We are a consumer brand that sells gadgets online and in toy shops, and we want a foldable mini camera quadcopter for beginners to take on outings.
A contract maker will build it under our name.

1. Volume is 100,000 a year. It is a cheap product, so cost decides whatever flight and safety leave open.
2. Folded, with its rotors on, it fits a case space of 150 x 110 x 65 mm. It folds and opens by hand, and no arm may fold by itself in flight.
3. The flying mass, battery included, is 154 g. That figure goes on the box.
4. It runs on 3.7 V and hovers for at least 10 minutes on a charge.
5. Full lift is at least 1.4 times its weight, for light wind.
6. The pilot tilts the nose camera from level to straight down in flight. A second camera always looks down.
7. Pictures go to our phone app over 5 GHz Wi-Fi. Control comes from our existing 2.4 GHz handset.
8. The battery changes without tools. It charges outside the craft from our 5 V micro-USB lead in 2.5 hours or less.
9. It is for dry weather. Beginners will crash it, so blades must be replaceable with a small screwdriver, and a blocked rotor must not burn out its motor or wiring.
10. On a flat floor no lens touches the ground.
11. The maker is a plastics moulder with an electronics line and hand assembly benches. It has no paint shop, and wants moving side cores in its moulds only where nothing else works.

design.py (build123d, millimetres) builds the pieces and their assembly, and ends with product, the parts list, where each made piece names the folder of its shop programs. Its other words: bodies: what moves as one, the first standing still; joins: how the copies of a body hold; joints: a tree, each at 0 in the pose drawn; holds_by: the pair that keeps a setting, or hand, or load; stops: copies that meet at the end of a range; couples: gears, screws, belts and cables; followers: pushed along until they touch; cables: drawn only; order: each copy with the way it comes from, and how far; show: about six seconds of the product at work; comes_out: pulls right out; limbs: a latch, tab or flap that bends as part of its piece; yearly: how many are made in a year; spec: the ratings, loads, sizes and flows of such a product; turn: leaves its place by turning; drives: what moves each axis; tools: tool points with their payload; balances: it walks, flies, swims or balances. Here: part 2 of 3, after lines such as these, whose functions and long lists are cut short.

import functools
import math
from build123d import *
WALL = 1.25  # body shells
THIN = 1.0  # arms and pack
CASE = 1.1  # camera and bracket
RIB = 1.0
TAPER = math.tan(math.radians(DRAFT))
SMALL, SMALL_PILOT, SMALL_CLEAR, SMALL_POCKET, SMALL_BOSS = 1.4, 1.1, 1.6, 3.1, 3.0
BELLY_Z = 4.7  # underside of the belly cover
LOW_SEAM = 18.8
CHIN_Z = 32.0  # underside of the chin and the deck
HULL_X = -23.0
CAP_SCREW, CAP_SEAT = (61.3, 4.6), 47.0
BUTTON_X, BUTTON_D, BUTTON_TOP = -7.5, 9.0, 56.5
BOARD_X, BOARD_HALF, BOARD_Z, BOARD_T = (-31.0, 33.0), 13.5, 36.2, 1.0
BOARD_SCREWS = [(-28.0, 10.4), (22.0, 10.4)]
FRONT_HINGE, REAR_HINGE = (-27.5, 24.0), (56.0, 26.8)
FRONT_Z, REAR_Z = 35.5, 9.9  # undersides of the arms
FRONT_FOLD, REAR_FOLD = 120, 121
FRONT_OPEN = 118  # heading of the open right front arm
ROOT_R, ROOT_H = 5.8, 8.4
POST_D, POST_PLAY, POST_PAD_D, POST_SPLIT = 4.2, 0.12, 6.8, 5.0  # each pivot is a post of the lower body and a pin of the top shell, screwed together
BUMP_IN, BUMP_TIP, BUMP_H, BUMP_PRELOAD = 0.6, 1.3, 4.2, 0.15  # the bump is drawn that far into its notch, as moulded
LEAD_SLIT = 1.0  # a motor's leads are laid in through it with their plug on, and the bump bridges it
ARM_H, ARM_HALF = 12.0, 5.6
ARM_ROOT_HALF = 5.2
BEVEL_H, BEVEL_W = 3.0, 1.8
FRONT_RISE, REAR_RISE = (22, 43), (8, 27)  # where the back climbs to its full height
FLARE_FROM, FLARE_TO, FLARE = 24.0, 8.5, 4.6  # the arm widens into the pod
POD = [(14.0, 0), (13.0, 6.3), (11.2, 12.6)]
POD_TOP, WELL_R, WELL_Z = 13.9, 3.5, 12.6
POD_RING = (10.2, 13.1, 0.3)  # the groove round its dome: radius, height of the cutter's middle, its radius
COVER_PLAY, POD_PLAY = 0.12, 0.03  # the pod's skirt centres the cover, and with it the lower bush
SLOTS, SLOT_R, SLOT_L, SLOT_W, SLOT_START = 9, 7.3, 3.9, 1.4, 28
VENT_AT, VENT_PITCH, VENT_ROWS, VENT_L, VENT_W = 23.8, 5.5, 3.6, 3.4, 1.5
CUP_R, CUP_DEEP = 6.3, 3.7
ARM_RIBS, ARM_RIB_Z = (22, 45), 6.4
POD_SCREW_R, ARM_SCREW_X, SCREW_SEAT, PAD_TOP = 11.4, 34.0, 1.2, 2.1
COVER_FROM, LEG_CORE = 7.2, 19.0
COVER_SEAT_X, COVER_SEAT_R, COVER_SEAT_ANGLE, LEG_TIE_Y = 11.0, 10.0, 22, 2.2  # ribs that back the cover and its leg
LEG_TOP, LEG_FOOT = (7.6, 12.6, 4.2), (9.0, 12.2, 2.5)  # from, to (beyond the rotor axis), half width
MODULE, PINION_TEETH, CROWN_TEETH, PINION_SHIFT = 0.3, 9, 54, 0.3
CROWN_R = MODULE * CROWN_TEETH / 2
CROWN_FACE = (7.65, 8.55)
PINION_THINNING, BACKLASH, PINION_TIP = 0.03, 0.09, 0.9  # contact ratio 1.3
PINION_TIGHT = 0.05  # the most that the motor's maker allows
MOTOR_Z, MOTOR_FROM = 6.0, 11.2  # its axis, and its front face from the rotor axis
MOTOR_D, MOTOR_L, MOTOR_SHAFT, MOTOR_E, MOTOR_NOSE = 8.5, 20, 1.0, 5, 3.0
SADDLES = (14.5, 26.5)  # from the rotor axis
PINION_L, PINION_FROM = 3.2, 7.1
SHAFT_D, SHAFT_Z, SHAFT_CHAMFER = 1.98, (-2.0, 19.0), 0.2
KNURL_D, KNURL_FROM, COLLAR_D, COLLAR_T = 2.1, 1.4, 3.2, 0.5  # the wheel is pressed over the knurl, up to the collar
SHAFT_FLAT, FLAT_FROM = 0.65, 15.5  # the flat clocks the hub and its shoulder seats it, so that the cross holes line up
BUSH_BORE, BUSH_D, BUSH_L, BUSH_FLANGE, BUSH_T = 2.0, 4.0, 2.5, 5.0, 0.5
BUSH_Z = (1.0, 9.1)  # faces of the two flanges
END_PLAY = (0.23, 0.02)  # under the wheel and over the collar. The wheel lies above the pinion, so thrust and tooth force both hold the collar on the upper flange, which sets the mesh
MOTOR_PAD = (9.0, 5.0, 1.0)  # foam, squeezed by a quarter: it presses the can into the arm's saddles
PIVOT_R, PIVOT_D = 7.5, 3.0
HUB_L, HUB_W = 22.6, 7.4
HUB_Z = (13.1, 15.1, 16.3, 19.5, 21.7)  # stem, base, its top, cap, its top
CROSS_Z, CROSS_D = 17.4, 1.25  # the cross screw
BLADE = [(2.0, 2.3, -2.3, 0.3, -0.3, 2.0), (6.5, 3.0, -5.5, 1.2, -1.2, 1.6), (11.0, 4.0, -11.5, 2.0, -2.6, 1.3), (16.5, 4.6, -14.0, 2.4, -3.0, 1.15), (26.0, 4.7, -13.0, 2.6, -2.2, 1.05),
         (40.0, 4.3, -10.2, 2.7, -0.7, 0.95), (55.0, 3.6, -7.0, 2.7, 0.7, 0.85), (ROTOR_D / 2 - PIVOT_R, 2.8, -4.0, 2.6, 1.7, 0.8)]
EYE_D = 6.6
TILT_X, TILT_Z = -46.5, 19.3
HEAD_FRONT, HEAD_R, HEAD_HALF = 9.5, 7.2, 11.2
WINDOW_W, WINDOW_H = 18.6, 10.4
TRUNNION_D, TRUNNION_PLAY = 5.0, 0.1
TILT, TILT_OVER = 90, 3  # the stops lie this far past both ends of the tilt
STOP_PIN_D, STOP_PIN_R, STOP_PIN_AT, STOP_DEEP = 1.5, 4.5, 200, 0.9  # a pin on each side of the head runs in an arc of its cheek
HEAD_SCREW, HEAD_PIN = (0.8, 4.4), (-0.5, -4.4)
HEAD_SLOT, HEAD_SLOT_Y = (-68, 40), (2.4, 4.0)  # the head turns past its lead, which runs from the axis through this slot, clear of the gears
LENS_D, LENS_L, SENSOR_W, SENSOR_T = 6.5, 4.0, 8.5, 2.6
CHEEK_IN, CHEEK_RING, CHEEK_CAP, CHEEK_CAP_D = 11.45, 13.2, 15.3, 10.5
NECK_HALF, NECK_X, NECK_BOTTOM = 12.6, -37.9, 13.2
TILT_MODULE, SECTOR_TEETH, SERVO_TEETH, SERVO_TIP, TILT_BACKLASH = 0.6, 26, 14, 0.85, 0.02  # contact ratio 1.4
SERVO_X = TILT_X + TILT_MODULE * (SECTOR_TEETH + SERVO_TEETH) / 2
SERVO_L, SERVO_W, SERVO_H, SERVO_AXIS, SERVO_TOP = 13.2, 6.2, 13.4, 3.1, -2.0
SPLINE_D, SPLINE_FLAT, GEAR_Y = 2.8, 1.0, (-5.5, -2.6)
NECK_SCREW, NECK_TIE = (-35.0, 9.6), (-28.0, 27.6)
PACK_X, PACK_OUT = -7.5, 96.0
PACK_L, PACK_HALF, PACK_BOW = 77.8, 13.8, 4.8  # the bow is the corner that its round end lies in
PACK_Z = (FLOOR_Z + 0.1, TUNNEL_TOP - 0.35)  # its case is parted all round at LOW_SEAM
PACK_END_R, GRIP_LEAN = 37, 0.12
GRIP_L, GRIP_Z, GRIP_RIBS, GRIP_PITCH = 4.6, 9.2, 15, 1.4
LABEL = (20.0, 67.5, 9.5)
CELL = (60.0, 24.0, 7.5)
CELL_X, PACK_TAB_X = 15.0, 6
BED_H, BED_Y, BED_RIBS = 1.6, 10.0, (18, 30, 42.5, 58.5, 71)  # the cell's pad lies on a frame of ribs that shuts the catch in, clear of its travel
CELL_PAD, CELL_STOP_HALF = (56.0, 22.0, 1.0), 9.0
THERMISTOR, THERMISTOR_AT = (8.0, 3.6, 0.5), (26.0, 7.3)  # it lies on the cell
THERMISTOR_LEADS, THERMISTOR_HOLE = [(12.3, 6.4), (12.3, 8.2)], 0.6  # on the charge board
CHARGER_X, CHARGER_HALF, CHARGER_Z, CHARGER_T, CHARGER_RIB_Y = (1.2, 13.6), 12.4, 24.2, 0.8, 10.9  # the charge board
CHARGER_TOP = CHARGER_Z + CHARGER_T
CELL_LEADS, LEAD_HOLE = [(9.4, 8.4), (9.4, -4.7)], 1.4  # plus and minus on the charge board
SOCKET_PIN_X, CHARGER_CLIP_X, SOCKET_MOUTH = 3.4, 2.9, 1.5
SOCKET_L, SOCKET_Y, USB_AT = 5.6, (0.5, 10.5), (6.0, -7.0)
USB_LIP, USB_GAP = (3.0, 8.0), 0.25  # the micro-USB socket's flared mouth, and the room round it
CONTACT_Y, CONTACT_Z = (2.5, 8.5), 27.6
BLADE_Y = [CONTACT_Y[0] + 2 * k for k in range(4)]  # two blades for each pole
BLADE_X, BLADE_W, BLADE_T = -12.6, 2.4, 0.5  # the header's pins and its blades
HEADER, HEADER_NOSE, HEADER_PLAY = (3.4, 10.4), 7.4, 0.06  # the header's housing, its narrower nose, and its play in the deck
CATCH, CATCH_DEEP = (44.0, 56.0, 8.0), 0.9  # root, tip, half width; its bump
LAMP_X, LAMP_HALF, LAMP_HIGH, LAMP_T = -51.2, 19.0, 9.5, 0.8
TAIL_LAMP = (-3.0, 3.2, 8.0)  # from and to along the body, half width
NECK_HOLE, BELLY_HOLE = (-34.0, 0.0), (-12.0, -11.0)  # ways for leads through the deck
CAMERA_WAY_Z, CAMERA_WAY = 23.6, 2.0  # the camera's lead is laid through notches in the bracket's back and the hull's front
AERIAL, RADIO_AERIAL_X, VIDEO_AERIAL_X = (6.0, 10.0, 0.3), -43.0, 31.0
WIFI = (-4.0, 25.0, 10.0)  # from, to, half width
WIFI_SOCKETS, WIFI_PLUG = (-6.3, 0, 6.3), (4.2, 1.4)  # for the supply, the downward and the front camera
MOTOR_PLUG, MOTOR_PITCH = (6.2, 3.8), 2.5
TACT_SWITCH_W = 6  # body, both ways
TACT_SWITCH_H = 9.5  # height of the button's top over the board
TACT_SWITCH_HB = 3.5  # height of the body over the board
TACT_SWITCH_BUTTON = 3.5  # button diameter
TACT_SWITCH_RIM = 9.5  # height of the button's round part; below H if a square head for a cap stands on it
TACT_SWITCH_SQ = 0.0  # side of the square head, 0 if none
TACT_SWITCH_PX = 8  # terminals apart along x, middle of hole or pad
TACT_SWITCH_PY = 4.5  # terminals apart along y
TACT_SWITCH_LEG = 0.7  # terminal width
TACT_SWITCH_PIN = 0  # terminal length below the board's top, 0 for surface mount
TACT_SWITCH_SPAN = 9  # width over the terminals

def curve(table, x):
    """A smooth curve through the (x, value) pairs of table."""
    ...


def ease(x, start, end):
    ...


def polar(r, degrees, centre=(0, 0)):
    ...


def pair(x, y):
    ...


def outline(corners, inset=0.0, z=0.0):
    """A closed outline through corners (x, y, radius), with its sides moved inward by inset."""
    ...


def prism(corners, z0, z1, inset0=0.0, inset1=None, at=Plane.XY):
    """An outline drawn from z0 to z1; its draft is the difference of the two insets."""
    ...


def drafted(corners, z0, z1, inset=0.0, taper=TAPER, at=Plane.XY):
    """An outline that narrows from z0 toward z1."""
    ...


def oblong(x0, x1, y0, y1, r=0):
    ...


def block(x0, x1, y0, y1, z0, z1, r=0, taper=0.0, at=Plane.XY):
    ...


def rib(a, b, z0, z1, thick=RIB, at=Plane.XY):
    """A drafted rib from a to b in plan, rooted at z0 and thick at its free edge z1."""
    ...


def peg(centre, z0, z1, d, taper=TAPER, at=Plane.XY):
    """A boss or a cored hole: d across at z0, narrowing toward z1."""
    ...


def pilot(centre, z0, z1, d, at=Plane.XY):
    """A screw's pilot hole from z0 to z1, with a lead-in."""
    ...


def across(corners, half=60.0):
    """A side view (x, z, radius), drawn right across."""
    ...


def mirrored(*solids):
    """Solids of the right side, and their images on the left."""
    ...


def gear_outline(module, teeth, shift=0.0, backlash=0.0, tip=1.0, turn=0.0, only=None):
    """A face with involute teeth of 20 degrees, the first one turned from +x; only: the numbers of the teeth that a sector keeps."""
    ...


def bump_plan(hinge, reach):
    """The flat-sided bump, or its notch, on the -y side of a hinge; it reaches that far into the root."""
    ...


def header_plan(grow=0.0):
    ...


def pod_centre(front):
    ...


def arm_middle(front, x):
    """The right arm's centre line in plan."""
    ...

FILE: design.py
@functools.cache
def arm_beam(front, inset=0.0):
    """The beam of a right arm: flat below, bevelled above, rising from the root and widening into the pod."""
    length, sections = pod_centre(front)[0], []
    for k in range(29):
        x = (length - FLARE_TO) * k / 28 + inset * (1 - k / 14) * -0.3
        flare = max(0, (x - length + FLARE_FROM) / (FLARE_FROM - FLARE_TO))
        half = ARM_ROOT_HALF + (ARM_HALF - ARM_ROOT_HALF) * ease(x, 14, 50) + FLARE * flare ** 2.5 - inset * 0.25 * flare ** 3
        shoulder = half - 0.15 - 0.45 * FLARE * flare ** 2.5
        high = ROOT_H - 0.15 + (ARM_H - ROOT_H + 0.15) * ease(x, *(FRONT_RISE if front else REAR_RISE))
        low = half + (half - shoulder) * 3 / (high - BEVEL_H)
        side = [(low, -3, 0), (shoulder, high - BEVEL_H, 1.8), (shoulder - BEVEL_W, high, 1.4)]
        corners = [(arm_middle(front, x) + hand * y, z, r) for hand in (1, -1) for y, z, r in side[::hand]]
        sections.append(Plane.YZ * outline(corners, inset, x))
    return Solid.make_loft(sections)


@functools.cache
def pod(inset=0.0):
    (r0, z0), (r1, z1), (r2, z2) = POD
    with BuildPart() as form:
        with BuildSketch(Plane.XZ):
            with BuildLine():
                flank = ThreePointArc((r0 + 0.1 - inset, z0 - 1), (r1 - inset, z1), (r2 - 0.75 * inset, z2 - inset))
                dome = ThreePointArc(flank @ 1, (7.5, POD_TOP - 0.45 - inset), (WELL_R + inset, POD_TOP - inset - 0.05 * inset))
                Polyline(dome @ 1, (WELL_R - 0.3 + inset, WELL_Z - inset), (0, WELL_Z - inset), (0, z0 - 1), flank @ 0)
            make_face()
            if not inset:
                fillet([v for v in vertices() if abs(v.X - r2) < 0.01], 0.8)
                fillet([v for v in vertices() if abs(v.X - WELL_R) < 0.01], 0.5)
                with Locations(POD_RING[:2]):
                    Circle(POD_RING[2], mode=Mode.SUBTRACT)
        revolve(axis=Axis.Z)
    return form.part.rotate(Axis.Z, 180)


def detent_angles(front):
    """Where the right arm's root meets its tongue, folded and open."""
    return (-90 - FRONT_OPEN + FRONT_FOLD, -90 - FRONT_OPEN) if front else (90, 90 + REAR_FOLD)


def detent_notches(front):
    return [drafted(bump_plan((0, 0), BUMP_IN), 0, BUMP_H + 0.3).rotate(Axis.Z, angle + 90) for angle in detent_angles(front)]


def lead_angle(front):
    """Where the motor's leads leave the right arm's root: it faces the body when the arm is half open."""
    return sum(detent_angles(front)) / 2


def lead_notch(front):
    """A slot in the root's top, open to the side by a slit."""
    slit = block(4.2, ROOT_R + 1, -LEAD_SLIT / 2, LEAD_SLIT / 2, 0, 10, taper=-TAPER)
    return (block(3.3, 4.7, -2.0, 2.0, ROOT_H - 2, 10, 0.6) + slit).rotate(Axis.Z, lead_angle(front))


def root_ribs(front):
    """They brace the pivot's boss: along the beam, behind the open notch and on the side that the leads leave free."""
    way, notch = math.copysign(1, lead_angle(front)), detent_angles(front)[1]
    return [rib((2.8, arm_middle(front, 2.8)), (COVER_FROM - 0.4, arm_middle(front, COVER_FROM - 0.4)), ROOT_H - 1, -0.5),
            *(rib(polar(2.8, angle), polar(5, angle), ROOT_H - 1, -0.5, thick) for angle, thick in ((notch, 1.6), (-way * 90, RIB)))]


def cover_screws(front):
    x, y = pod_centre(front)
    return [(x, y - POD_SCREW_R), (x, y + POD_SCREW_R), (ARM_SCREW_X, arm_middle(front, ARM_SCREW_X))]


def motor_seat(front):
    x, y = pod_centre(front)
    return peg((y, MOTOR_Z), x - MOTOR_FROM - MOTOR_L, x - MOTOR_FROM, MOTOR_D - 0.03, 0, Plane.YZ)


@functools.cache
def right_arm(front):
    x, y = centre = pod_centre(front)
    with BuildPart() as arm:
        add(peg((0, 0), 0, ROOT_H, 2 * ROOT_R))
        chamfer(arm.edges().group_by(Axis.Z)[-1], 0.1)
        add([arm_beam(front), Pos(x, y) * pod()])
        with BuildPart(mode=Mode.SUBTRACT):  # the room inside, less its bosses and ribs
            add([peg((0, 0), -1, ROOT_H - 1.25, 2 * ROOT_R - 2.5), arm_beam(front, THIN), Pos(x, y) * pod(THIN)])
            add([peg((0, 0), -3, 12, POST_D + POST_PLAY + 1.95, -TAPER), peg(centre, BUSH_Z[1] + BUSH_T, 14, BUSH_D + 2, 0), peg(cover_screws(front)[2], PAD_TOP, 14, SMALL_BOSS, -TAPER)], mode=Mode.SUBTRACT)
            add(root_ribs(front), mode=Mode.SUBTRACT)
            add([block(x - 1.55, x + 1.55, *sorted((y + side * (POD_SCREW_R - SMALL), y + side * 17)), PAD_TOP, 14, 1.45, -TAPER) for side in (-1, 1)], mode=Mode.SUBTRACT)
            add([rib((x - at, y - 9), (x - at, y + 9), 14, MOTOR_Z + 0.8) - motor_seat(front) for at in SADDLES], mode=Mode.SUBTRACT)
            behind = x - MOTOR_FROM - MOTOR_L - RIB / 2 - 0.1
            add([rib((behind, y - 9), (behind, y + 9), 14, MOTOR_Z + 2.8), *(rib((at, -9), (at, 13), 14, ARM_RIB_Z) for at in ARM_RIBS)], mode=Mode.SUBTRACT)
            free = -math.copysign(1, lead_angle(front))  # the side that the leads leave free
            seats = [[(COVER_SEAT_X, arm_middle(front, COVER_SEAT_X) + free * v) for v in (1.8, 7)], *([polar(r, side * COVER_SEAT_ANGLE, centre) for r in (COVER_SEAT_R, 15)] for side in (-1, 1))]
            add([rib(*ends, 14, THIN) for ends in seats], mode=Mode.SUBTRACT)
        split(bisect_by=Plane.XY)
        add([peg((0, 0), 0, ROOT_H, POST_D + POST_PLAY), peg((0, 0), 0, 0.3, POST_D + POST_PLAY + 0.5, 1), lead_notch(front), *detent_notches(front)], mode=Mode.SUBTRACT)
        add([peg(centre, BUSH_Z[1], BUSH_Z[1] + BUSH_L, BUSH_D - 0.06, 0), peg(centre, BUSH_Z[1] + BUSH_T, BUSH_Z[1] + BUSH_T + 0.3, BUSH_D + 0.4, 1), peg(centre, 9, 15, BUSH_BORE + 0.6, 0)], mode=Mode.SUBTRACT)
        add([hole for at in cover_screws(front) for hole in pilot(at, PAD_TOP, PAD_TOP + 4.8, SMALL_PILOT)], mode=Mode.SUBTRACT)
        with BuildSketch(Plane.XY.offset(15)):
            with Locations(centre):
                with PolarLocations(SLOT_R, SLOTS, SLOT_START * (1 if front else -1)):
                    SlotOverall(SLOT_L, SLOT_W)
            with Locations((x - VENT_AT, y)):
                with GridLocations(VENT_PITCH, VENT_ROWS, 3, 2):
                    SlotOverall(VENT_L, VENT_W)
        extrude(amount=-4.3, mode=Mode.SUBTRACT)
    return arm.part


def leg(inset=0.0, deep=FRONT_Z):
    x, y = pod_centre(True)
    def ring(z):
        near, far, half = (a + (b - a) * max(z, -FRONT_Z) / -FRONT_Z for a, b in zip(LEG_TOP, LEG_FOOT))
        return outline([(x + near, y - half, 1.1), (x + far, y - half * 0.6, 1.4), (x + far, y + half * 0.6, 1.4), (x + near, y + half, 1.1)], inset, z)
    return Solid.make_loft([ring(0.5 + 2 * bool(inset)), ring(-deep)], ruled=True)


def cup(centre, inset=0.0):
    return peg(centre, 0.5 + bool(inset), -CUP_DEEP + inset, 2 * (CUP_R + 0.1 - inset) + 0.4 * bool(inset), 0.2)


@functools.cache
def right_cover(front):
    x, y = centre = pod_centre(front)
    with BuildPart() as cover:
        add(block(COVER_FROM, x + 20, -20, 20, 0, THIN))
        add([peg(at, 0, PAD_TOP, SMALL_POCKET + 1.8, 0) for at in cover_screws(front)])
        add([rib((x - at, y - 4.3), (x - at, y + 4.3), 0.5, 3.7) - motor_seat(front) for at in SADDLES])
        add(block(x - MOTOR_FROM + 0.05, x - MOTOR_FROM + 1, y - 2.5, y + 2.5, 0.5, 3.4))  # the motor's front stop
        add(rib((ARM_SCREW_X + 2, y), (x - MOTOR_FROM - MOTOR_L - 1, y), 0.5, 2.0))
        with BuildPart(mode=Mode.INTERSECT):  # it lies inside the arm's walls
            add([arm_beam(front, THIN + COVER_PLAY), Pos(x, y) * pod(THIN + POD_PLAY)])
        add(cup(centre))
        if front:
            add(leg())
            fillet(cover.edges().group_by(Axis.Z)[0], 0.6)
            add([rib((x + CUP_R - 2, y + v), (x + LEG_TOP[0] + 1, y + v), 0.1, 0.5 - CUP_DEEP) for v in (-LEG_TIE_Y, LEG_TIE_Y)])  # these tie the leg to the cup
            add(leg(THIN, LEG_CORE), mode=Mode.SUBTRACT)
        add(cup(centre, THIN), mode=Mode.SUBTRACT)
        add(peg(centre, -CUP_DEEP + 0.5, BUSH_Z[0] - BUSH_T, BUSH_D + 2))
        add([peg(centre, BUSH_Z[0], BUSH_Z[0] - BUSH_L, BUSH_D - 0.06, 0), peg(centre, BUSH_Z[0] - BUSH_T, BUSH_Z[0] - BUSH_T - 0.3, BUSH_D + 0.4, 1), peg(centre, 0, -CUP_DEEP + THIN, BUSH_BORE + 0.8, 0)], mode=Mode.SUBTRACT)
        add([peg(at, 0, 3, SMALL_CLEAR, 0) for at in cover_screws(front)], mode=Mode.SUBTRACT)
        add([peg(cover_screws(front)[2], 0, SCREW_SEAT, SMALL_POCKET, 0),
             *(block(x - SMALL_POCKET / 2, x + SMALL_POCKET / 2, *sorted((y + side * (POD_SCREW_R - SMALL_POCKET / 2), y + side * 17)), 0, SCREW_SEAT, 1.5) for side in (-1, 1))], mode=Mode.SUBTRACT)
    return cover.part


def other_hand(piece, plane=Plane.XZ):
    with BuildPart() as image:
        add(piece)
        mirror(about=plane, mode=Mode.REPLACE)
    return image.part


def make_front_right_arm():
    return right_arm(True)


def make_front_left_arm():
    return other_hand(right_arm(True))


def make_rear_right_arm():
    return right_arm(False)


def make_rear_left_arm():
    return other_hand(right_arm(False))


def make_front_right_cover():
    return right_cover(True)


def make_front_left_cover():
    return other_hand(right_cover(True))


def make_rear_cover():
    return right_cover(False)


# ---------------------------------------------------------------- drives

CROWN_DATUM = MOTOR_Z + MODULE * (PINION_TEETH / 2 + PINION_SHIFT)
CROWN_ROOT, CROWN_TIP = CROWN_DATUM + 1.45 * MODULE, CROWN_DATUM - 0.9 * MODULE
COLLAR_Z = BUSH_Z[1] - END_PLAY[1] - COLLAR_T
WHEEL_TOP, WHEEL_HUB, WHEEL_BOSS, SPOKE_ROOT, SPOKE_W = 8.9, 4.2, 5.4, 6.5, 1.3


def crown_tooth(r):
    """A crown tooth's section at radius r, where it is the rack that meshes with the pinion."""
    standard, rolling = math.radians(20), r * PINION_TEETH / CROWN_TEETH
    angle = math.acos(CROWN_R * math.cos(standard) / r)
    pinion = 2 * rolling * ((math.pi / 2 + 2 * PINION_SHIFT * math.tan(standard) - PINION_THINNING / MODULE) / PINION_TEETH + math.tan(standard) - standard - math.tan(angle) + angle)
    half = lambda z: (2 * math.pi * r / CROWN_TEETH - pinion - BACKLASH) / 2 + (z - MOTOR_Z - rolling) * math.tan(angle)
    root = min(half(CROWN_ROOT), math.pi * r / CROWN_TEETH - 0.06)
    return Wire.make_polygon([(r, side * wide, z) for side, wide, z in ((-1, root, CROWN_ROOT), (1, root, CROWN_ROOT), (1, half(CROWN_TIP), CROWN_TIP), (-1, half(CROWN_TIP), CROWN_TIP))])


def make_crown_wheel():
    """Its teeth face down, and its spokes deepen toward the hub."""
    inner, foot = CROWN_FACE[0] - 0.5, BUSH_Z[0] + END_PLAY[0]
    with BuildPart() as wheel:
        with BuildSketch(Plane.XY.offset(WHEEL_TOP)):
            Circle(CROWN_FACE[1] + 0.02)
            Circle(inner, mode=Mode.SUBTRACT)
        extrude(amount=CROWN_ROOT - WHEEL_TOP)
        with PolarLocations(0, 6):
            add(across([(2, WHEEL_TOP), (2, SPOKE_ROOT), (inner + 0.1, CROWN_ROOT + 0.05), (inner + 0.1, WHEEL_TOP)], SPOKE_W / 2))
        add([peg((0, 0), WHEEL_TOP, foot, WHEEL_HUB), peg((0, 0), WHEEL_TOP, SPOKE_ROOT, WHEEL_BOSS, 0)])
        add([peg((0, 0), 0, 10, KNURL_D - 0.05, 0), peg((0, 0), COLLAR_Z, COLLAR_Z - 0.3, KNURL_D + 0.4, 1), peg((0, 0), COLLAR_Z, 10, COLLAR_D + 0.3, 0)], mode=Mode.SUBTRACT)
        with PolarLocations(0, CROWN_TEETH):
            add(Solid.make_loft([crown_tooth(r) for r in CROWN_FACE], ruled=True))
    return wheel.part


def make_pinion():
    with BuildPart() as pinion:
        extrude(gear_outline(MODULE, PINION_TEETH, PINION_SHIFT, PINION_THINNING, tip=PINION_TIP), PINION_L, dir=(0, 0, 1))
        add(pilot((0, 0), 0, PINION_L, MOTOR_SHAFT - PINION_TIGHT), mode=Mode.SUBTRACT)
    return pinion.part


def make_rotor_shaft():
    with BuildPart() as shaft:
        add(peg((0, 0), *SHAFT_Z, SHAFT_D, 0))
        chamfer(shaft.edges().filter_by(GeomType.CIRCLE), SHAFT_CHAMFER)
        add([peg((0, 0), KNURL_FROM, COLLAR_Z, KNURL_D, 0), peg((0, 0), COLLAR_Z, COLLAR_Z + COLLAR_T, COLLAR_D, 0)])
        add([peg((0, CROSS_Z), -2, 2, CROSS_D, 0, Plane.XZ), block(-2, 2, -2, -SHAFT_FLAT, FLAT_FROM, SHAFT_Z[1])], mode=Mode.SUBTRACT)
    return shaft.part


def make_bush():
    """Flanged sintered bush; its flange's face lies on z = 0."""
    with BuildPart() as bush:
        add([peg((0, 0), 0, -BUSH_L, BUSH_D, 0), peg((0, 0), 0, -BUSH_T, BUSH_FLANGE, 0)])
        chamfer(bush.edges().group_by(Axis.Z)[0], 0.2)
        add(peg((0, 0), 0, -BUSH_L, BUSH_BORE, 0), mode=Mode.SUBTRACT)
    return bush.part


def make_motor_can():
    with BuildPart() as can:
        with Locations((0, 0, -MOTOR_L / 2)):
            Cylinder(MOTOR_D / 2, MOTOR_L)
        fillet(can.edges().group_by(Axis.Z)[-1], 0.4)
        with Locations((0, 0, 0.2)):
            Cylinder(MOTOR_NOSE / 2, 0.6)
        with Locations((0, 0, -MOTOR_L)):
            Cylinder(MOTOR_D / 2 - 0.5, 0.8, mode=Mode.SUBTRACT)
        with Locations((0, 0, 0.5)):
            Hole(MOTOR_SHAFT / 2 + 0.03, MOTOR_L - 1.5)
    return can.part


def make_motor_shaft():
    with BuildPart() as shaft:
        add(peg((0, 0), MOTOR_E, 3 - MOTOR_L, MOTOR_SHAFT, 0))
        chamfer(shaft.edges().group_by(Axis.Z)[-1], 0.1)
    return shaft.part


# ---------------------------------------------------------------- rotors

HUB_PLAN = oblong(-HUB_L / 2, HUB_L / 2, -HUB_W / 2, HUB_W / 2, 3.4)
PIVOTS = [(-PIVOT_R, 0), (PIVOT_R, 0)]
CAP_SEAT_Z = HUB_Z[4] - 1.2


def cross_holes(side):
    """The cross screw's clearance and head pocket (1), or its pilot (-1)."""
    if side > 0:
        return [peg((0, CROSS_Z), 0, 30, 1.35, 0, Plane.XZ), peg((0, CROSS_Z), HUB_W / 2 - 1.1, 30, 2.6, 0, Plane.XZ)]
    return [peg((0, CROSS_Z), 0, -30, 1.0, 0, Plane.XZ)]


def hub_bore():
    """Round below, and with the shaft's flat from its shoulder up."""
    with BuildPart() as bore:
        add(pilot((0, 0), HUB_Z[0], HUB_Z[3], SHAFT_D + 0.04))
        add(block(-2, 2, -2, -SHAFT_FLAT - 0.02, FLAT_FROM, HUB_Z[4]), mode=Mode.SUBTRACT)
    return bore.part


def make_hub():
    stem, base, deck, cap, _ = HUB_Z
    with BuildPart() as hub:
        add([prism(HUB_PLAN, base, deck), peg((0, 0), base, stem, 3.9, 0), block(-2.6, 2.6, -HUB_W / 2, HUB_W / 2, deck, cap, taper=TAPER)])
        add([peg(at, deck, cap, PIVOT_D) for at in PIVOTS])
        add([hole for at in PIVOTS for hole in pilot(at, cap, base, SMALL_PILOT)], mode=Mode.SUBTRACT)
        add([hub_bore(), *cross_holes(1), *cross_holes(-1)], mode=Mode.SUBTRACT)
    return hub.part


def make_hub_cap():
    _, _, _, cap, top = HUB_Z
    with BuildPart() as lid:
        add(prism(HUB_PLAN, cap, top))
        fillet(lid.edges().group_by(Axis.Z)[-1], 0.5)
        add([hole for at in PIVOTS for hole in (peg(at, top, CAP_SEAT_Z, SMALL_POCKET, 0), peg(at, cap, top, SMALL_CLEAR, 0))], mode=Mode.SUBTRACT)
        with BuildSketch(Plane.XY.offset(top)):  # pockets
            with GridLocations(6.6, 3.1, 2, 2):
                RectangleRounded(3.2, 2.1, 0.5)
        extrude(amount=-1.1, mode=Mode.SUBTRACT)
    return lid.part


def blade_section(s):
    """Leading edge, middle and trailing edge (y, z) of the camber line at s from the pivot, and the thickness."""
    lead, trail, high, low, thick = (curve([(row[0], row[k]) for row in BLADE], s) for k in range(1, 6))
    return (lead, high), ((lead + trail) / 2, (high + low) / 2 + 0.055 * (lead - trail) * ease(s, 2, 14)), (trail, low), thick


BLADE_STATIONS = [BLADE[0][0] + (BLADE[-1][0] - BLADE[0][0]) * k / 20 for k in range(21)]
EYE_H = HUB_Z[3] - HUB_Z[2] - 0.2


@functools.cache
def anticlockwise_blade():
    sections = []
    for s in BLADE_STATIONS:
        lead, middle, trail, thick = blade_section(s)
        land = 0.65 + (thick - 0.65) * 0.7 * (1 - ease(s, 2, 12))
        faces = [Edge.make_three_point_arc(*((s, y, z + side * t / 2) for (y, z), t in ((lead, land), (middle, thick), (trail, land)))) for side in (1, -1)]
        sections.append(Wire([*faces, *(Edge.make_line(faces[0] @ end, faces[1] @ end) for end in (0, 1))]))
    with BuildPart() as blade:
        add([Solid.make_loft(sections), peg((0, 0), -EYE_H / 2, EYE_H / 2, EYE_D, 0)])
        add(peg((0, 0), -2, 2, PIVOT_D + 0.2, 0), mode=Mode.SUBTRACT)
    return blade.part


def make_anticlockwise_blade():
    return anticlockwise_blade()


def make_clockwise_blade():
    return other_hand(anticlockwise_blade())


# ---------------------------------------------------------------- camera: its pieces are moulded along y

HEAD_VIEW = [(-HEAD_FRONT, -HEAD_R, 1.7), (HEAD_R, -HEAD_R, HEAD_R - 0.05), (HEAD_R, HEAD_R, HEAD_R - 0.05), (-HEAD_FRONT, HEAD_R, 1.7)]


def sideways(corners, side, y0, y1, inset=0.0, taper=TAPER):
    """A side view (x, z, radius), narrowing from y0 to y1, on the right (1) or the left (-1)."""
    return drafted(corners, -side * y0, -side * y1, inset, taper, Plane.XZ)


def stud(centre, side, y0, y1, d, taper=TAPER):
    return peg(centre, -side * y0, -side * y1, d, taper, Plane.XZ)


def tied_boss(centre, side, y1, d, way):
    """A boss along y that is joined in full to the wall above (1) or below (-1) it."""
    x, z = centre
    return sideways([(x - d / 2, z - way * d / 2, d / 2 - 0.02), (x + d / 2, z - way * d / 2, d / 2 - 0.02), (x + d / 2, z + way * 6), (x - d / 2, z + way * 6)], side, 0, y1, taper=-TAPER)


def head_window(side):
    return sideways(oblong(-HEAD_FRONT - 5, -HEAD_FRONT + CASE + 0.2, -WINDOW_H / 2 - 0.15, WINDOW_H / 2 + 0.15), side, 0, WINDOW_W / 2 + 0.05)


def wedge(side, first, last, y0, y1, near=5.0, taper=0.0):
    """What lies between two angles about the tilt axis."""
    return sideways([polar(near, first), polar(12, first), polar(16, (first + last) / 2), polar(12, last), polar(near, last)], side, y0, y1, taper=taper)

def head_half(side):
    pin = HEAD_PIN
    with BuildPart() as half:
        add(sideways(HEAD_VIEW, side, 0, HEAD_HALF))
        fillet(half.edges().group_by(Axis.Y)[-1 if side > 0 else 0], 1.1)
        add([stud((0, 0), side, HEAD_HALF - 0.5, CHEEK_CAP - 1.3, TRUNNION_D, 0.02), stud(polar(STOP_PIN_R, STOP_PIN_AT), side, HEAD_HALF - 0.5, CHEEK_IN + STOP_DEEP - 0.25, STOP_PIN_D, 0)])
        with BuildPart(mode=Mode.SUBTRACT):  # the room inside, less its bosses
            add([sideways(HEAD_VIEW, side, -1, HEAD_HALF - CASE, CASE), stud((0, 0), side, 5, CHEEK_CAP - 2.3, TRUNNION_D - 1.9)])
            add([tied_boss(HEAD_SCREW, side, HEAD_HALF, SMALL_POCKET + 2.2 if side > 0 else SMALL_BOSS + 0.3, 1), tied_boss(pin, side, HEAD_HALF, SMALL_BOSS + 0.5, -1)], mode=Mode.SUBTRACT)
            back = -HEAD_FRONT + CASE + 1.25
            add(sideways(oblong(back, back + CASE, -8, 8), side, WINDOW_W / 2 - 1.5, HEAD_HALF, taper=-TAPER), mode=Mode.SUBTRACT)  # behind the window's flange
        if side > 0:
            add([stud(HEAD_SCREW, side, HEAD_HALF, CASE, SMALL_POCKET + 0.1), stud(HEAD_SCREW, side, 0, 2, SMALL_CLEAR, 0), stud(pin, side, 0, 2.5, 1.3, 0)], mode=Mode.SUBTRACT)
            add(wedge(side, *HEAD_SLOT, 0, HEAD_SLOT_Y[1], taper=TAPER), mode=Mode.SUBTRACT)  # the lead is laid into this notch
        else:
            add(pilot(HEAD_SCREW, 0, 5, SMALL_PILOT, Plane.XZ), mode=Mode.SUBTRACT)
            add(stud(pin, side, 0.5, -1.8, 1.2, 0))
            lip = stud((0, 0), 1, -0.5, HEAD_SLOT_Y[0], 2 * HEAD_R - 0.1) - stud((0, 0), 1, -0.5, HEAD_SLOT_Y[0], 2 * (HEAD_R - CASE) + 0.06, -TAPER)
            add(lip & wedge(1, HEAD_SLOT[0] + 1, HEAD_SLOT[1] - 1, -1, 5))  # narrows the other half's notch to a slot, and keeps the lead off the teeth
            sector = lambda y, less: Plane.XZ.offset(y) * gear_outline(TILT_MODULE, SECTOR_TEETH, -less / TILT_MODULE, TILT_BACKLASH + 1.3 * less, 1.0, 180 / SECTOR_TEETH, range(-8, 2)).outer_wire()
            add(Solid.make_loft([sector(0, 0), sector(-GEAR_Y[0], 0.06)], ruled=True) & wedge(side, -112, 28, -1, 8, 1, TAPER) - stud((0, 0), side, -1, 8, 2 * HEAD_R - 1, 0))
        add(head_window(side), mode=Mode.SUBTRACT)
    return half.part


def make_right_camera_half():
    return head_half(1)


def make_left_camera_half():
    return head_half(-1)


def make_camera_window():
    """Its face looks along +z from z = 0."""
    with BuildPart() as window:
        add([block(-WINDOW_H / 2, WINDOW_H / 2, -WINDOW_W / 2, WINDOW_W / 2, -CASE - 0.3, 0, 0.8), block(-WINDOW_H / 2 - 0.4, WINDOW_H / 2 + 0.4, -WINDOW_W / 2 - 0.5, WINDOW_W / 2 + 0.5, -CASE - 1.2, -CASE - 0.2, 0.5)])
        seat, cheek = -LENS_L - 0.2, (SENSOR_W + CASE) / 2 + 0.03
        add(peg((0, 0), -CASE - 1, seat, SENSOR_W + 0.6, 0))  # the sensor block stops on this collar, and two cheeks keep it level
        add(mirrored(rib((-SENSOR_W / 2, cheek), (SENSOR_W / 2, cheek), -CASE - 1, seat - 1.5, CASE)))
        add([peg((0, 0), 0, -0.5, LENS_D + 2.6, 1.2), peg((0, 0), 0, seat, LENS_D + 0.08, 0), peg((0, 0), seat, seat + 0.2, LENS_D + 0.48, 1)], mode=Mode.SUBTRACT)
    return window.part


def make_camera_module():
    """Its lens looks along +z from the sensor block's face at z = 0."""
    with BuildPart() as module:
        add([block(-SENSOR_W / 2, SENSOR_W / 2, -SENSOR_W / 2, SENSOR_W / 2, -SENSOR_T, 0), peg((0, 0), 0, LENS_L, LENS_D, 0)])
        add(peg((0, 0), LENS_L, LENS_L - 0.6, LENS_D - 1.2, 1), mode=Mode.SUBTRACT)
        with Locations((0, 0, LENS_L - 3.9)):
            add(Solid.make_sphere(3.8) & peg((0, 0), 3, 5, 4, 0))
    return module.part


NECK_BACK = HULL_X - 0.05


def neck_mouth(side):
    """Open toward the head, for the gears and the camera's lead."""
    return sideways(oblong(NECK_X - 16, NECK_X + 2, NECK_BOTTOM + CASE, 26.8), side, -1, CHEEK_IN)


def neck_lead_notch(side):
    return sideways(oblong(NECK_HOLE[0] - 2.3, NECK_HOLE[0] + 2.3, CHIN_Z - 2, CHIN_Z + 2), side, -1, 1.6, taper=0)


def neck_back_notch(side, grow=0.0):
    return sideways(oblong(NECK_BACK - 2, NECK_BACK + 1, CAMERA_WAY_Z - 0.8 - grow, CAMERA_WAY_Z + 0.8 + grow), side, -1, CAMERA_WAY / 2 + grow, taper=0)


def stop_arc(side):
    """The arc in a cheek whose ends stop the head's pin."""
    with BuildSketch(Plane.XZ.offset(-side * CHEEK_IN)) as arc:
        with BuildLine() as path:
            CenterArc((TILT_X, TILT_Z), STOP_PIN_R, STOP_PIN_AT - TILT_OVER + 1.3, TILT + 2 * (TILT_OVER - 1.3))
        SlotArc(path.edge(), STOP_PIN_D + 0.2)
    return Solid.extrude(arc.sketch.face(), (0, side * STOP_DEEP, 0))


def neck_pilot(side):
    return pilot((NECK_SCREW[0], side * NECK_SCREW[1]), CHIN_Z, CHIN_Z - 4.4, SMALL_PILOT)


def neck_half(side):
    pivot, servo_x, arc = (TILT_X, TILT_Z), (SERVO_X - SERVO_AXIS, SERVO_X - SERVO_AXIS + SERVO_L), stop_arc(side)
    with BuildPart() as half:
        lean = TAPER * NECK_HALF  # the core forms the front, the cavity the back and the underside
        add(Solid.make_loft([Plane.XZ * outline(oblong(NECK_X + lean - k * lean, NECK_BACK - k * lean, NECK_BOTTOM + k * lean, CHIN_Z), 0, -side * k * NECK_HALF) for k in (0, 1)], ruled=True))
        add(sideways([(TILT_X, TILT_Z - 6), (NECK_X + 1, NECK_BOTTOM + 0.2), (NECK_X + 1, 30.5), (TILT_X - 1, TILT_Z + 6)], side, CHEEK_IN, NECK_HALF, taper=0))
        with BuildPart():  # the round cheek
            add(stud(pivot, side, CHEEK_IN, CHEEK_RING, 2 * HEAD_R, 0))
            fillet(edges().group_by(Axis.Y)[-1 if side > 0 else 0], 0.6)
            add(stud(pivot, side, CHEEK_RING, CHEEK_CAP, CHEEK_CAP_D, 0.05))
            fillet(edges().group_by(Axis.Y)[-1 if side > 0 else 0], 0.7)
        add(stud(polar(3.7, 60, pivot), side, CHEEK_CAP, CHEEK_CAP - 0.6, 1.3, 0), mode=Mode.SUBTRACT)  # the dimple in its cap
        add([stud(pivot, side, CHEEK_IN, CHEEK_CAP - 1.1, TRUNNION_D + TRUNNION_PLAY - 0.03, 0.02), stud(pivot, side, CHEEK_IN, CHEEK_IN + 0.3, TRUNNION_D + 0.6, 1), arc], mode=Mode.SUBTRACT)
        with BuildPart(mode=Mode.SUBTRACT):  # the room inside, less its bosses and the servo's pocket
            add([sideways(oblong(NECK_X + lean, NECK_BACK, NECK_BOTTOM, CHIN_Z), side, -1, CHEEK_IN, CASE), neck_mouth(side)])
            add(sideways(oblong(NECK_X, NECK_SCREW[0] + 1.6, CHIN_Z - 5.1, CHIN_Z), side, NECK_SCREW[1] - 1.7, NECK_HALF, taper=-TAPER), mode=Mode.SUBTRACT)
            add(tied_boss(NECK_TIE, side, NECK_HALF, SMALL_POCKET + 2.2 if side > 0 else SMALL_BOSS + 0.3, 1), mode=Mode.SUBTRACT)
            # The teeth push the servo back onto a seat at each of its ends
            add(sideways(oblong(servo_x[1], NECK_BACK, TILT_Z - 2, TILT_Z + 2), side, CHEEK_IN - 2.5 if side > 0 else 0.2, NECK_HALF, taper=-TAPER), mode=Mode.SUBTRACT)
            if side > 0:
                for z in (TILT_Z - SERVO_W / 2 - 1.17, TILT_Z + SERVO_W / 2 + 0.07):
                    add(sideways(oblong(servo_x[0] + 1, NECK_BACK, z - (z < TILT_Z) * 1.2, z + 1.1), side, 5, NECK_HALF, taper=-TAPER), mode=Mode.SUBTRACT)
            else:
                add(sideways(oblong(servo_x[1] - 3.5, NECK_BACK, TILT_Z - CASE / 2, TILT_Z + CASE / 2), side, -SERVO_TOP + 0.02, NECK_HALF, taper=-TAPER), mode=Mode.SUBTRACT)
        if side > 0:
            add(sideways(oblong(servo_x[0] - 1.15, servo_x[0] - 0.02, TILT_Z - 2, TILT_Z + 2), side, CHEEK_IN - 2.5, CHEEK_IN + 0.1, taper=-TAPER))  # the servo's front stop
        add([neck_lead_notch(side), neck_back_notch(side), *neck_pilot(side)], mode=Mode.SUBTRACT)
        add([stud(NECK_TIE, side, NECK_HALF, CASE, SMALL_POCKET + 0.15), stud(NECK_TIE, side, 0, 2, SMALL_CLEAR, 0)] if side > 0 else pilot(NECK_TIE, 0, 5, SMALL_PILOT, Plane.XZ), mode=Mode.SUBTRACT)
    return half.part


def make_right_bracket_half():
    return neck_half(1)


def make_left_bracket_half():
    return neck_half(-1)


def make_servo_case():
    """Its output stands on z, from the top face at z = 0"""
    with BuildPart() as case:
        add(block(-SERVO_AXIS, SERVO_L - SERVO_AXIS, -SERVO_W / 2, SERVO_W / 2, -SERVO_H, 0, 0.6))
        add(peg((0, 0), 0, -3.05, SPLINE_D + 0.06, 0), mode=Mode.SUBTRACT)
    return case.part


def make_servo_output():
    with BuildPart() as output:
        add(peg((0, 0), -3, SERVO_TOP - GEAR_Y[0], SPLINE_D, 0))
        chamfer(output.edges().group_by(Axis.Z)[-1], 0.3)
        add(block(-2, 2, SPLINE_FLAT, 2, SERVO_TOP - GEAR_Y[1], 5), mode=Mode.SUBTRACT)  # the flat that drives the pinion
    return output.part


def make_servo_pinion():
    with BuildPart() as pinion:
        extrude(gear_outline(TILT_MODULE, SERVO_TEETH, backlash=TILT_BACKLASH, tip=SERVO_TIP), GEAR_Y[1] - GEAR_Y[0], dir=(0, 0, 1))
        add(pilot((0, 0), 0, GEAR_Y[1] - GEAR_Y[0], SPLINE_D - 0.1), mode=Mode.SUBTRACT)
        add(block(-1.4, 1.4, SPLINE_FLAT, 1.8, 0, GEAR_Y[1] - GEAR_Y[0]))  # the bore's flat
    return pinion.part


# ---------------------------------------------------------------- pack

PACK_END = PACK_L + PACK_BOW - PACK_END_R * (math.hypot(1, PACK_BOW / PACK_HALF) - 1)


def pack_plan(short=0.0):
    return [(PACK_L + PACK_BOW - short, 0, PACK_END_R), (PACK_L - short, PACK_HALF, 0.9), (0, PACK_HALF, 0.9), (0, -PACK_HALF, 0.9), (PACK_L - short, -PACK_HALF, 0.9)]


def pack_top(inset=0.0):
    return drafted(pack_plan(), LOW_SEAM - bool(inset), PACK_Z[1] - 1.2 * inset, inset)


def socket_notch():
    return block(-5, SOCKET_L + 0.1, SOCKET_Y[0] - 0.1, SOCKET_Y[1] + 0.1, CHARGER_TOP - 0.05, 35, taper=-TAPER)


def usb_lip(at=USB_AT):
    return oblong(at[0] - USB_LIP[0] / 2, at[0] + USB_LIP[0] / 2, at[1] - USB_LIP[1] / 2, at[1] + USB_LIP[1] / 2, 0.2)


def make_pack_top():
    with BuildPart() as top:
        add(pack_top())
        fillet(top.edges().group_by(Axis.Z)[-1], 0.6)
        add(pack_top(THIN), mode=Mode.SUBTRACT)
        gap = (THERMISTOR_AT[1] - 1.6, THERMISTOR_AT[1] + 1.6)
        add([rib((CELL_X - 0.8, a), (CELL_X - 0.8, b), PACK_Z[1] - 1, CHARGER_Z - 2) for a, b in ((-12.9, gap[0]), (gap[1], 12.9))])  # parts the cell from the charge board
        back = CELL_X + CELL[0] + 0.8  # a wall takes the cell's end in a crash
        add([rib((back, -CELL_STOP_HALF), (back, CELL_STOP_HALF), PACK_Z[1] - 1, LOW_SEAM + 1.7), rib((back, 0), (PACK_END - 0.7, 0), PACK_Z[1] - 1, LOW_SEAM + 1.7)])
        add([rib((CELL_X - 3, y), (CELL_X - 0.8, y), PACK_Z[1] - 1, CHARGER_TOP + 0.02) for y in (-CHARGER_RIB_Y, CHARGER_RIB_Y)])  # these hold the charge board down
        add(mirrored(rib((CHARGER_CLIP_X, CHARGER_HALF - 1.1), (CHARGER_CLIP_X, PACK_HALF - 0.6), PACK_Z[1] - 1, CHARGER_TOP + 0.02)))
        add([block(LABEL[0], LABEL[1], -LABEL[2], LABEL[2], PACK_Z[1] - 0.25, 35, 1.2), socket_notch(), prism(usb_lip(), 27, 35, -USB_GAP)], mode=Mode.SUBTRACT)
    return top.part


def pack_base(inset=0.0):
    """The lower half with its grip, whose end leans in."""
    ring = lambda z: outline(pack_plan(GRIP_LEAN * (LOW_SEAM - z) + 0.3 * inset), inset + TAPER * (LOW_SEAM - z), z)
    step = PACK_L - GRIP_L + inset
    under = across([(-9, 0), (step + 0.2, 0), (step, PACK_Z[0] + inset), (-9, PACK_Z[0] + inset)])
    return Solid.make_loft([ring(LOW_SEAM + bool(inset)), ring(GRIP_Z + inset)], ruled=True) - under


def make_pack_base():
    floor, (root, tip, half) = PACK_Z[0] + THIN, CATCH
    with BuildPart() as base:
        add(pack_base())
        add(pack_base(THIN), mode=Mode.SUBTRACT)
        for k in range(GRIP_RIBS):  # flutes of the grip
            y = (k - (GRIP_RIBS - 1) / 2) * GRIP_PITCH
            end = PACK_END - y * y / (2 * PACK_END_R)
            top, foot = (Vector(end - (GRIP_LEAN + TAPER) * (LOW_SEAM - z) + 0.12, y, z) for z in (LOW_SEAM - 0.7 - 2 * ease(abs(y), 7.5, 10.5), GRIP_Z - 1))
            add(Solid.make_cylinder(0.52, (top - foot).length, Plane(foot, z_dir=top - foot)), mode=Mode.SUBTRACT)
        # The catch: a tongue whose bump goes in on 24 degrees and comes out on 45, with about 6 N
        add(block(root, tip + 1, -half - 1, half + 1, 12, floor + 0.1) - block(root - 1, tip, -half, half, 11, 16), mode=Mode.SUBTRACT)
        add(across([(tip - 4.3, PACK_Z[0] + 0.1), (tip - 2.1, PACK_Z[0] - CATCH_DEEP), (tip - 1.3, PACK_Z[0] - CATCH_DEEP), (tip - 0.3, PACK_Z[0] + 0.1)], 2.5))
        # The cell's bed, and ribs that carry the charge board and locate the top half
        add([*mirrored(rib((BED_RIBS[0] - 1, BED_Y), (BED_RIBS[-1] + 1, BED_Y), floor - 0.1, floor + BED_H)), *(rib((x, -BED_Y), (x, BED_Y), floor - 0.1, floor + BED_H) for x in BED_RIBS)])
        add(mirrored(rib((2.2, CHARGER_RIB_Y), (CELL_X - 1.5, CHARGER_RIB_Y), floor - 0.1, CHARGER_Z)))
        add(rib((CHARGER_CLIP_X, -CHARGER_RIB_Y), (CHARGER_CLIP_X, USB_AT[1] + 1), floor - 0.1, CHARGER_Z - 0.02))  # takes the charging plug's push
        add(mirrored(*(rib((PACK_TAB_X, CHARGER_RIB_Y), (PACK_TAB_X, PACK_HALF - short), floor - 0.1, LOW_SEAM + rise, thick) for short, rise, thick in ((THIN + 0.1, 1.5, RIB), (0.6, -0.2, RIB + 0.1)))))
        stop = rib((CELL_X + CELL[0] + 0.5, 0), (PACK_END, 0), GRIP_Z + THIN - 0.1, LOW_SEAM + 1.5)
        add([stop & pack_base(0.5) & block(0, 90, -2, 2, 0, LOW_SEAM - 0.2), stop & block(0, PACK_END - THIN - 0.15, -2, 2, 16, 30)])
    return base.part


def make_cell():
    with BuildPart() as cell:
        add(block(0, CELL[0], -CELL[1] / 2, CELL[1] / 2, 0, CELL[2]))
        fillet(cell.edges().filter_by(Axis.X), 1.5)
    return cell.part


def make_thermistor():
    with BuildPart() as film:
        add(block(-THERMISTOR[0] / 2, THERMISTOR[0] / 2, -THERMISTOR[1] / 2, THERMISTOR[1] / 2, 0, THERMISTOR[2], 0.5))
    return film.part


CHARGER_PLAN = oblong(*CHARGER_X, -CHARGER_HALF, CHARGER_HALF, 0.5)


def make_charge_board():
    with BuildPart() as board:
        add(prism(CHARGER_PLAN, 0, CHARGER_T))
        add([peg(at, 0, CHARGER_T, LEAD_HOLE, 0) for at in (*CELL_LEADS, *((SOCKET_PIN_X, y) for y in CONTACT_Y))], mode=Mode.SUBTRACT)
        add([peg(at, 0, CHARGER_T, THERMISTOR_HOLE, 0) for at in THERMISTOR_LEADS], mode=Mode.SUBTRACT)
    return board.part


def make_blade_socket():
    """Battery socket for blades at 2 mm pitch, two to a pole; it stands on z = 0. Its contact springs are not drawn"""
    slots = BLADE_Y
    with BuildPart() as socket:
        add([block(CHARGER_X[0], SOCKET_L, *SOCKET_Y, 0, PACK_Z[1] - 0.8 - CHARGER_TOP), *(peg((SOCKET_PIN_X, y), 0, -CHARGER_T - 0.8, LEAD_HOLE - 0.2, 0) for y in CONTACT_Y)])
        add([block(0, SOCKET_L - 0.4, y - BLADE_T / 2 - 0.01, y + BLADE_T / 2 + 0.01, 0.8, 9) for y in slots], mode=Mode.SUBTRACT)
        add([prism([(CHARGER_X[0], y - SOCKET_MOUTH / 2), (CHARGER_X[0] + 1.4, y), (CHARGER_X[0], y + SOCKET_MOUTH / 2)], 0.8, 9) for y in slots], mode=Mode.SUBTRACT)  # lead-ins take up the pack's side play
    return socket.part


def make_charge_socket():
    """Micro-USB B socket, upright, with the standard's mouth of 6.9 x 1.85; it stands on z = 0."""
    mouth = [(-0.925, -3.45, 0.3), (0.175, -3.45, 0.3), (0.925, -2.7, 0.3), (0.925, 2.7, 0.3), (0.175, 3.45, 0.3), (-0.925, 3.45, 0.3)]
    with BuildPart() as socket:
        add([prism(mouth, 0, 4.9, -0.3), prism(usb_lip((0, 0)), 4.5, 4.9)])
        add(prism(mouth, 1.4, 4.9), mode=Mode.SUBTRACT)
        add(block(-0.65, -0.05, -2.5, 2.5, 1.4, 4.1))  # the contact tongue
    return socket.part


# ---------------------------------------------------------------- electrics and screws

TAPE, BARO_FOAM, PAD_R = (18.0, 16.0, 1.0), (6.0, 6.0, 3.0), 1.0
BOARD_PLAN = [(BOARD_X[0], -BOARD_HALF, 1.5), (BELLY_HOLE[0] - 2.2, -BOARD_HALF, 0.5), (BELLY_HOLE[0] - 2.2, BELLY_HOLE[1] + 2, 1.5), (BELLY_HOLE[0] + 2.2, BELLY_HOLE[1] + 2, 1.5), (BELLY_HOLE[0] + 2.2, -BOARD_HALF, 0.5),
              (BOARD_X[1], -BOARD_HALF, 1.5), (BOARD_X[1], BOARD_HALF, 1.5), (BOARD_X[0], BOARD_HALF, 1.5)]
HEAD_LAMP_PLAN = oblong(0, LAMP_HIGH, -LAMP_HALF, LAMP_HALF, 0.5)
TAIL_LAMP_PLAN = oblong(TAIL_LAMP[0], TAIL_LAMP[1], -TAIL_LAMP[2], TAIL_LAMP[2], 0.5)
BOARD_HOLE, BLADE_HOLE = 1.7, 1.5


def make_blade_header():
    """Right-angle battery header, the mate of the pack's socket: a housing with four blades and a pin for each pole."""
    middle, low, high = sum(CONTACT_Y) / 2, CONTACT_Z - BLADE_W / 2, CONTACT_Z + BLADE_W / 2
    with BuildPart() as header:
        add(prism(header_plan(), low - 0.8, BOARD_Z))
        add(block(BLADE_X, PACK_X - 0.4, middle - HEADER_NOSE / 2, middle + HEADER_NOSE / 2, low - 0.8, high + 0.8))
        add([prism([(BLADE_X, low), (PACK_X + SOCKET_L - 0.8, low, 0.8), (PACK_X + SOCKET_L - 0.8, high, 0.8), (BLADE_X, high)], -y - BLADE_T / 2, BLADE_T / 2 - y, at=Plane.XZ) for y in BLADE_Y])
        add([peg((BLADE_X, y), BOARD_Z, BOARD_Z + BOARD_T + 1.2, BLADE_HOLE - 0.2, 0) for y in CONTACT_Y])
    return header.part


def make_flight_board():
    with BuildPart() as board:
        add(prism(BOARD_PLAN, 0, BOARD_T))
        add([*(peg(at, 0, BOARD_T, BOARD_HOLE, 0) for screw in BOARD_SCREWS for at in pair(*screw)), *(peg((BLADE_X, y), 0, BOARD_T, BLADE_HOLE, 0) for y in CONTACT_Y)], mode=Mode.SUBTRACT)
    return board.part


def make_head_lamp_board():
    with BuildPart() as board:
        add(prism(HEAD_LAMP_PLAN, 0, LAMP_T))
    return board.part


def make_tail_lamp_board():
    with BuildPart() as board:
        add(prism(TAIL_LAMP_PLAN, 0, LAMP_T))
        add([peg(at, 0, LAMP_T, BOARD_HOLE, 0) for at in pair(0, CAP_SCREW[1])], mode=Mode.SUBTRACT)
    return board.part


def keyed(wide, thick, corner):
    """The section of a plug that goes in one way only: two of its corners are cut."""
    x, y = wide / 2, thick / 2
    return [(-x, -y), (x, -y), (x, y - corner), (x - corner, y), (corner - x, y), (-x, y - corner)]


def make_video_board_plug():
    """It enters along +z, from the socket's face at z = 0."""
    wide, thick = WIFI_PLUG
    with BuildPart() as plug:
        add([prism(keyed(wide, thick, 0.5), 0, 2.8, -0.01), block(-wide / 2 - 0.3, wide / 2 + 0.3, -thick / 2 - 0.3, thick / 2 + 0.3, -1.2, -0.1), prism(keyed(wide, thick, 0.5), -0.1, 0, -0.01)])
    return plug.part


def make_video_board():
    with BuildPart() as board:
        add([block(WIFI[0], WIFI[1], -WIFI[2], WIFI[2], 0, 0.8, 1), block(WIFI[0] + 8, WIFI[1] - 5, -8, 8, 0.8, 2.8, 0.5)])  # the board and its shield can
        add([block(WIFI[0] + 0.5, WIFI[0] + 4, y - 2.6, y + 2.6, 0.8, 3.2) for y in WIFI_SOCKETS])
        add([prism(keyed(*WIFI_PLUG, 0.5), 0, 2.8, at=Plane((WIFI[0] + 0.5, y, 2), x_dir=(0, 1, 0), z_dir=(1, 0, 0))) for y in WIFI_SOCKETS], mode=Mode.SUBTRACT)
        add(peg((WIFI[1] - 2.5, 0), 0.8, 2.2, 2.0, 0))  # the aerial's socket
    return board.part


def make_aerial():
    with BuildPart() as aerial:
        add(block(-AERIAL[0] / 2, AERIAL[0] / 2, -AERIAL[1] / 2, AERIAL[1] / 2, 0, AERIAL[2], 1))
    return aerial.part


def foam_pad(length, width, thick):
    with BuildPart() as pad:
        add(block(-length / 2, length / 2, -width / 2, width / 2, 0, thick, PAD_R))
    return pad.part


def make_foam_tape():
    return foam_pad(*TAPE)


def make_cell_pad():
    return foam_pad(*CELL_PAD)


def make_motor_pad():
    return foam_pad(*MOTOR_PAD)


def make_barometer_foam():
    """Open-cell foam, drawn over the chip; only its rim is adhesive, so that air reaches the port."""
    return foam_pad(*BARO_FOAM)


def make_barometer():
    with BuildPart() as chip:
        add(block(-1.25, 1.25, -1, 1, 0, 0.95))
    return chip.part


def make_tact_switch_body():
    side, pin = TACT_SWITCH_W / 2, TACT_SWITCH_PX / 2
    leg = [(side - 0.3, 1), (side - 0.3, 1.3), (side + 0.7, 1.3), (side + 0.7, 0.3), (TACT_SWITCH_SPAN / 2, 0.3), (TACT_SWITCH_SPAN / 2, 0), (side + 0.4, 0), (side + 0.4, 1)]
    if TACT_SWITCH_PIN:  # kinked, so that it holds in the board until it is soldered
        leg = [(side - 0.3, 1), (side - 0.3, 1.3), (pin + 0.15, 1.3), (pin + 0.15, 0), (TACT_SWITCH_SPAN / 2, -1), (pin + 0.15, -2), (pin + 0.1, -TACT_SWITCH_PIN),
               (pin - 0.1, -TACT_SWITCH_PIN), (pin - 0.15, -2), (TACT_SWITCH_SPAN / 2 - 0.3, -1), (pin - 0.15, 0), (pin - 0.15, 1)]
    with BuildPart() as body:
        with Locations((0, 0, (TACT_SWITCH_HB - 0.4) / 2)):
            Box(TACT_SWITCH_W, TACT_SWITCH_W, TACT_SWITCH_HB - 0.4)
        with Locations((0, 0, TACT_SWITCH_HB - 0.2)):
            Box(TACT_SWITCH_W - 0.3, TACT_SWITCH_W - 0.3, 0.4)  # the steel cover
        with Locations(*[(s * 0.38 * TACT_SWITCH_W, t * 0.38 * TACT_SWITCH_W, TACT_SWITCH_HB + 0.1) for s in (-1, 1) for t in (-1, 1)]):
            Cylinder(0.07 * TACT_SWITCH_W, 0.2)  # the pegs that rivet it on
        with Locations((0, 0, TACT_SWITCH_HB)):
            Cylinder(TACT_SWITCH_BUTTON / 2 + 0.1, 2.6, mode=Mode.SUBTRACT)
        for y in (-TACT_SWITCH_PY / 2, TACT_SWITCH_PY / 2):
            with BuildSketch(Plane.XZ.offset(y)):
                with BuildLine():
                    Polyline(*leg, close=True)
                make_face()
                mirror(about=Plane.YZ)
            extrude(amount=TACT_SWITCH_LEG / 2, both=True)
    return body.part


def make_tact_switch_button():
    with BuildPart() as button:
        with Locations((0, 0, TACT_SWITCH_HB - 0.8)):
            Cylinder(TACT_SWITCH_BUTTON / 2, TACT_SWITCH_RIM - TACT_SWITCH_HB + 0.8, align=(Align.CENTER, Align.CENTER, Align.MIN))
        chamfer(button.faces().sort_by(Axis.Z)[-1].edges(), 0.15)
        if TACT_SWITCH_SQ:
            with Locations((0, 0, (TACT_SWITCH_RIM + TACT_SWITCH_H) / 2)):
                Box(TACT_SWITCH_SQ, TACT_SWITCH_SQ, TACT_SWITCH_H - TACT_SWITCH_RIM)  # a cap presses onto it
    return button.part


PLUG_TOP = 8.0


def make_socket(pins):
    """JST PH header, top entry, with its key slot."""
    half = pins + 0.95
    with BuildPart() as socket:
        add(block(-half, half, -2.25, 2.25, 0, 6))
        add([block(-half + 0.5, half - 0.5, -1.75, 1.75, 1.5, 6), block(-half + 2, half - 2, -3, 0, 2.2, 6)], mode=Mode.SUBTRACT)
    return socket.part


def make_plug(pins):
    half = pins + 0.46
    with BuildPart() as plug:
        add([block(-half, half, -1.76, 1.76, 1.5, PLUG_TOP), block(-half - 0.45, half + 0.45, -1.76, 1.76, PLUG_TOP - 1, PLUG_TOP), block(-half + 1.6, half - 1.6, -2.25, 0, 2.6, PLUG_TOP)])
    return plug.part


def make_motor_socket():
    """Its two round pins are not drawn"""
    with BuildPart() as socket:
        add(prism(keyed(*MOTOR_PLUG, 1.0), 0, 5))
        add(prism(keyed(*MOTOR_PLUG, 1.0), 1.5, 5, 0.5), mode=Mode.SUBTRACT)
    return socket.part


def make_motor_plug():
    with BuildPart() as plug:
        add([prism(keyed(*MOTOR_PLUG, 1.0), 1.5, 5.1, 0.49), prism(keyed(*MOTOR_PLUG, 1.0), 5.1, PLUG_TOP)])
    return plug.part


def make_screw(d, length):
    """Thread-forming pan head screw with a cross recess; its head bears on z = 0."""
    r, high = 0.95 * d, 0.83 * d
    with BuildPart() as screw:
        with BuildSketch(Plane.XZ):
            with BuildLine():
                Polyline((0, -length), (0.1 * d, -length), (d / 2, 0.8 * d - length), (d / 2, 0), (r, 0), (r, 0.57 * high), (0.68 * r, high), (0, high), close=True)
            make_face()
        revolve(axis=Axis.Z)
        with BuildSketch(Plane.XY.offset(high)):
            Rectangle(1.05 * d, 0.24 * d)
            Rectangle(0.24 * d, 1.05 * d)
        extrude(amount=-0.55 * high, mode=Mode.SUBTRACT)
    return screw.part


# ---------------------------------------------------------------- places

CORNERS = {"front left": (True, -1), "front right": (True, 1), "rear left": (False, -1), "rear right": (False, 1)}  # (is it a front arm, its side)
FRONT, REAR, CLOCKWISE = ("front left", "front right"), ("rear left", "rear right"), ("front left", "rear right")
UPSIDE_DOWN = Rot(180, 0, 0)
BOARD_TOP = BOARD_Z + BOARD_T
PACK = Pos(PACK_X + PACK_OUT, 0, 0)
HEAD = Pos(TILT_X, 0, TILT_Z)
SERVO = Location(Plane((SERVO_X, SERVO_TOP, TILT_Z), x_dir=(1, 0, 0), z_dir=(0, -1, 0)))
SWITCH = Location((BUTTON_X, 0, BOARD_TOP), (0, 0, 90))
VIDEO_Z = BELLY_Z + WALL + TAPE[2]
BED_Z = PACK_Z[0] + THIN + BED_H
CELL_Z = BED_Z + CELL_PAD[2]
LAMPS = ("head lamp", "tail lamp")


def arm_place(corner):
    front, side = CORNERS[corner]
    x, y = FRONT_HINGE if front else REAR_HINGE
    return Location((x, side * y, FRONT_Z if front else REAR_Z), (0, 0, side * (FRONT_OPEN if front else 180)))
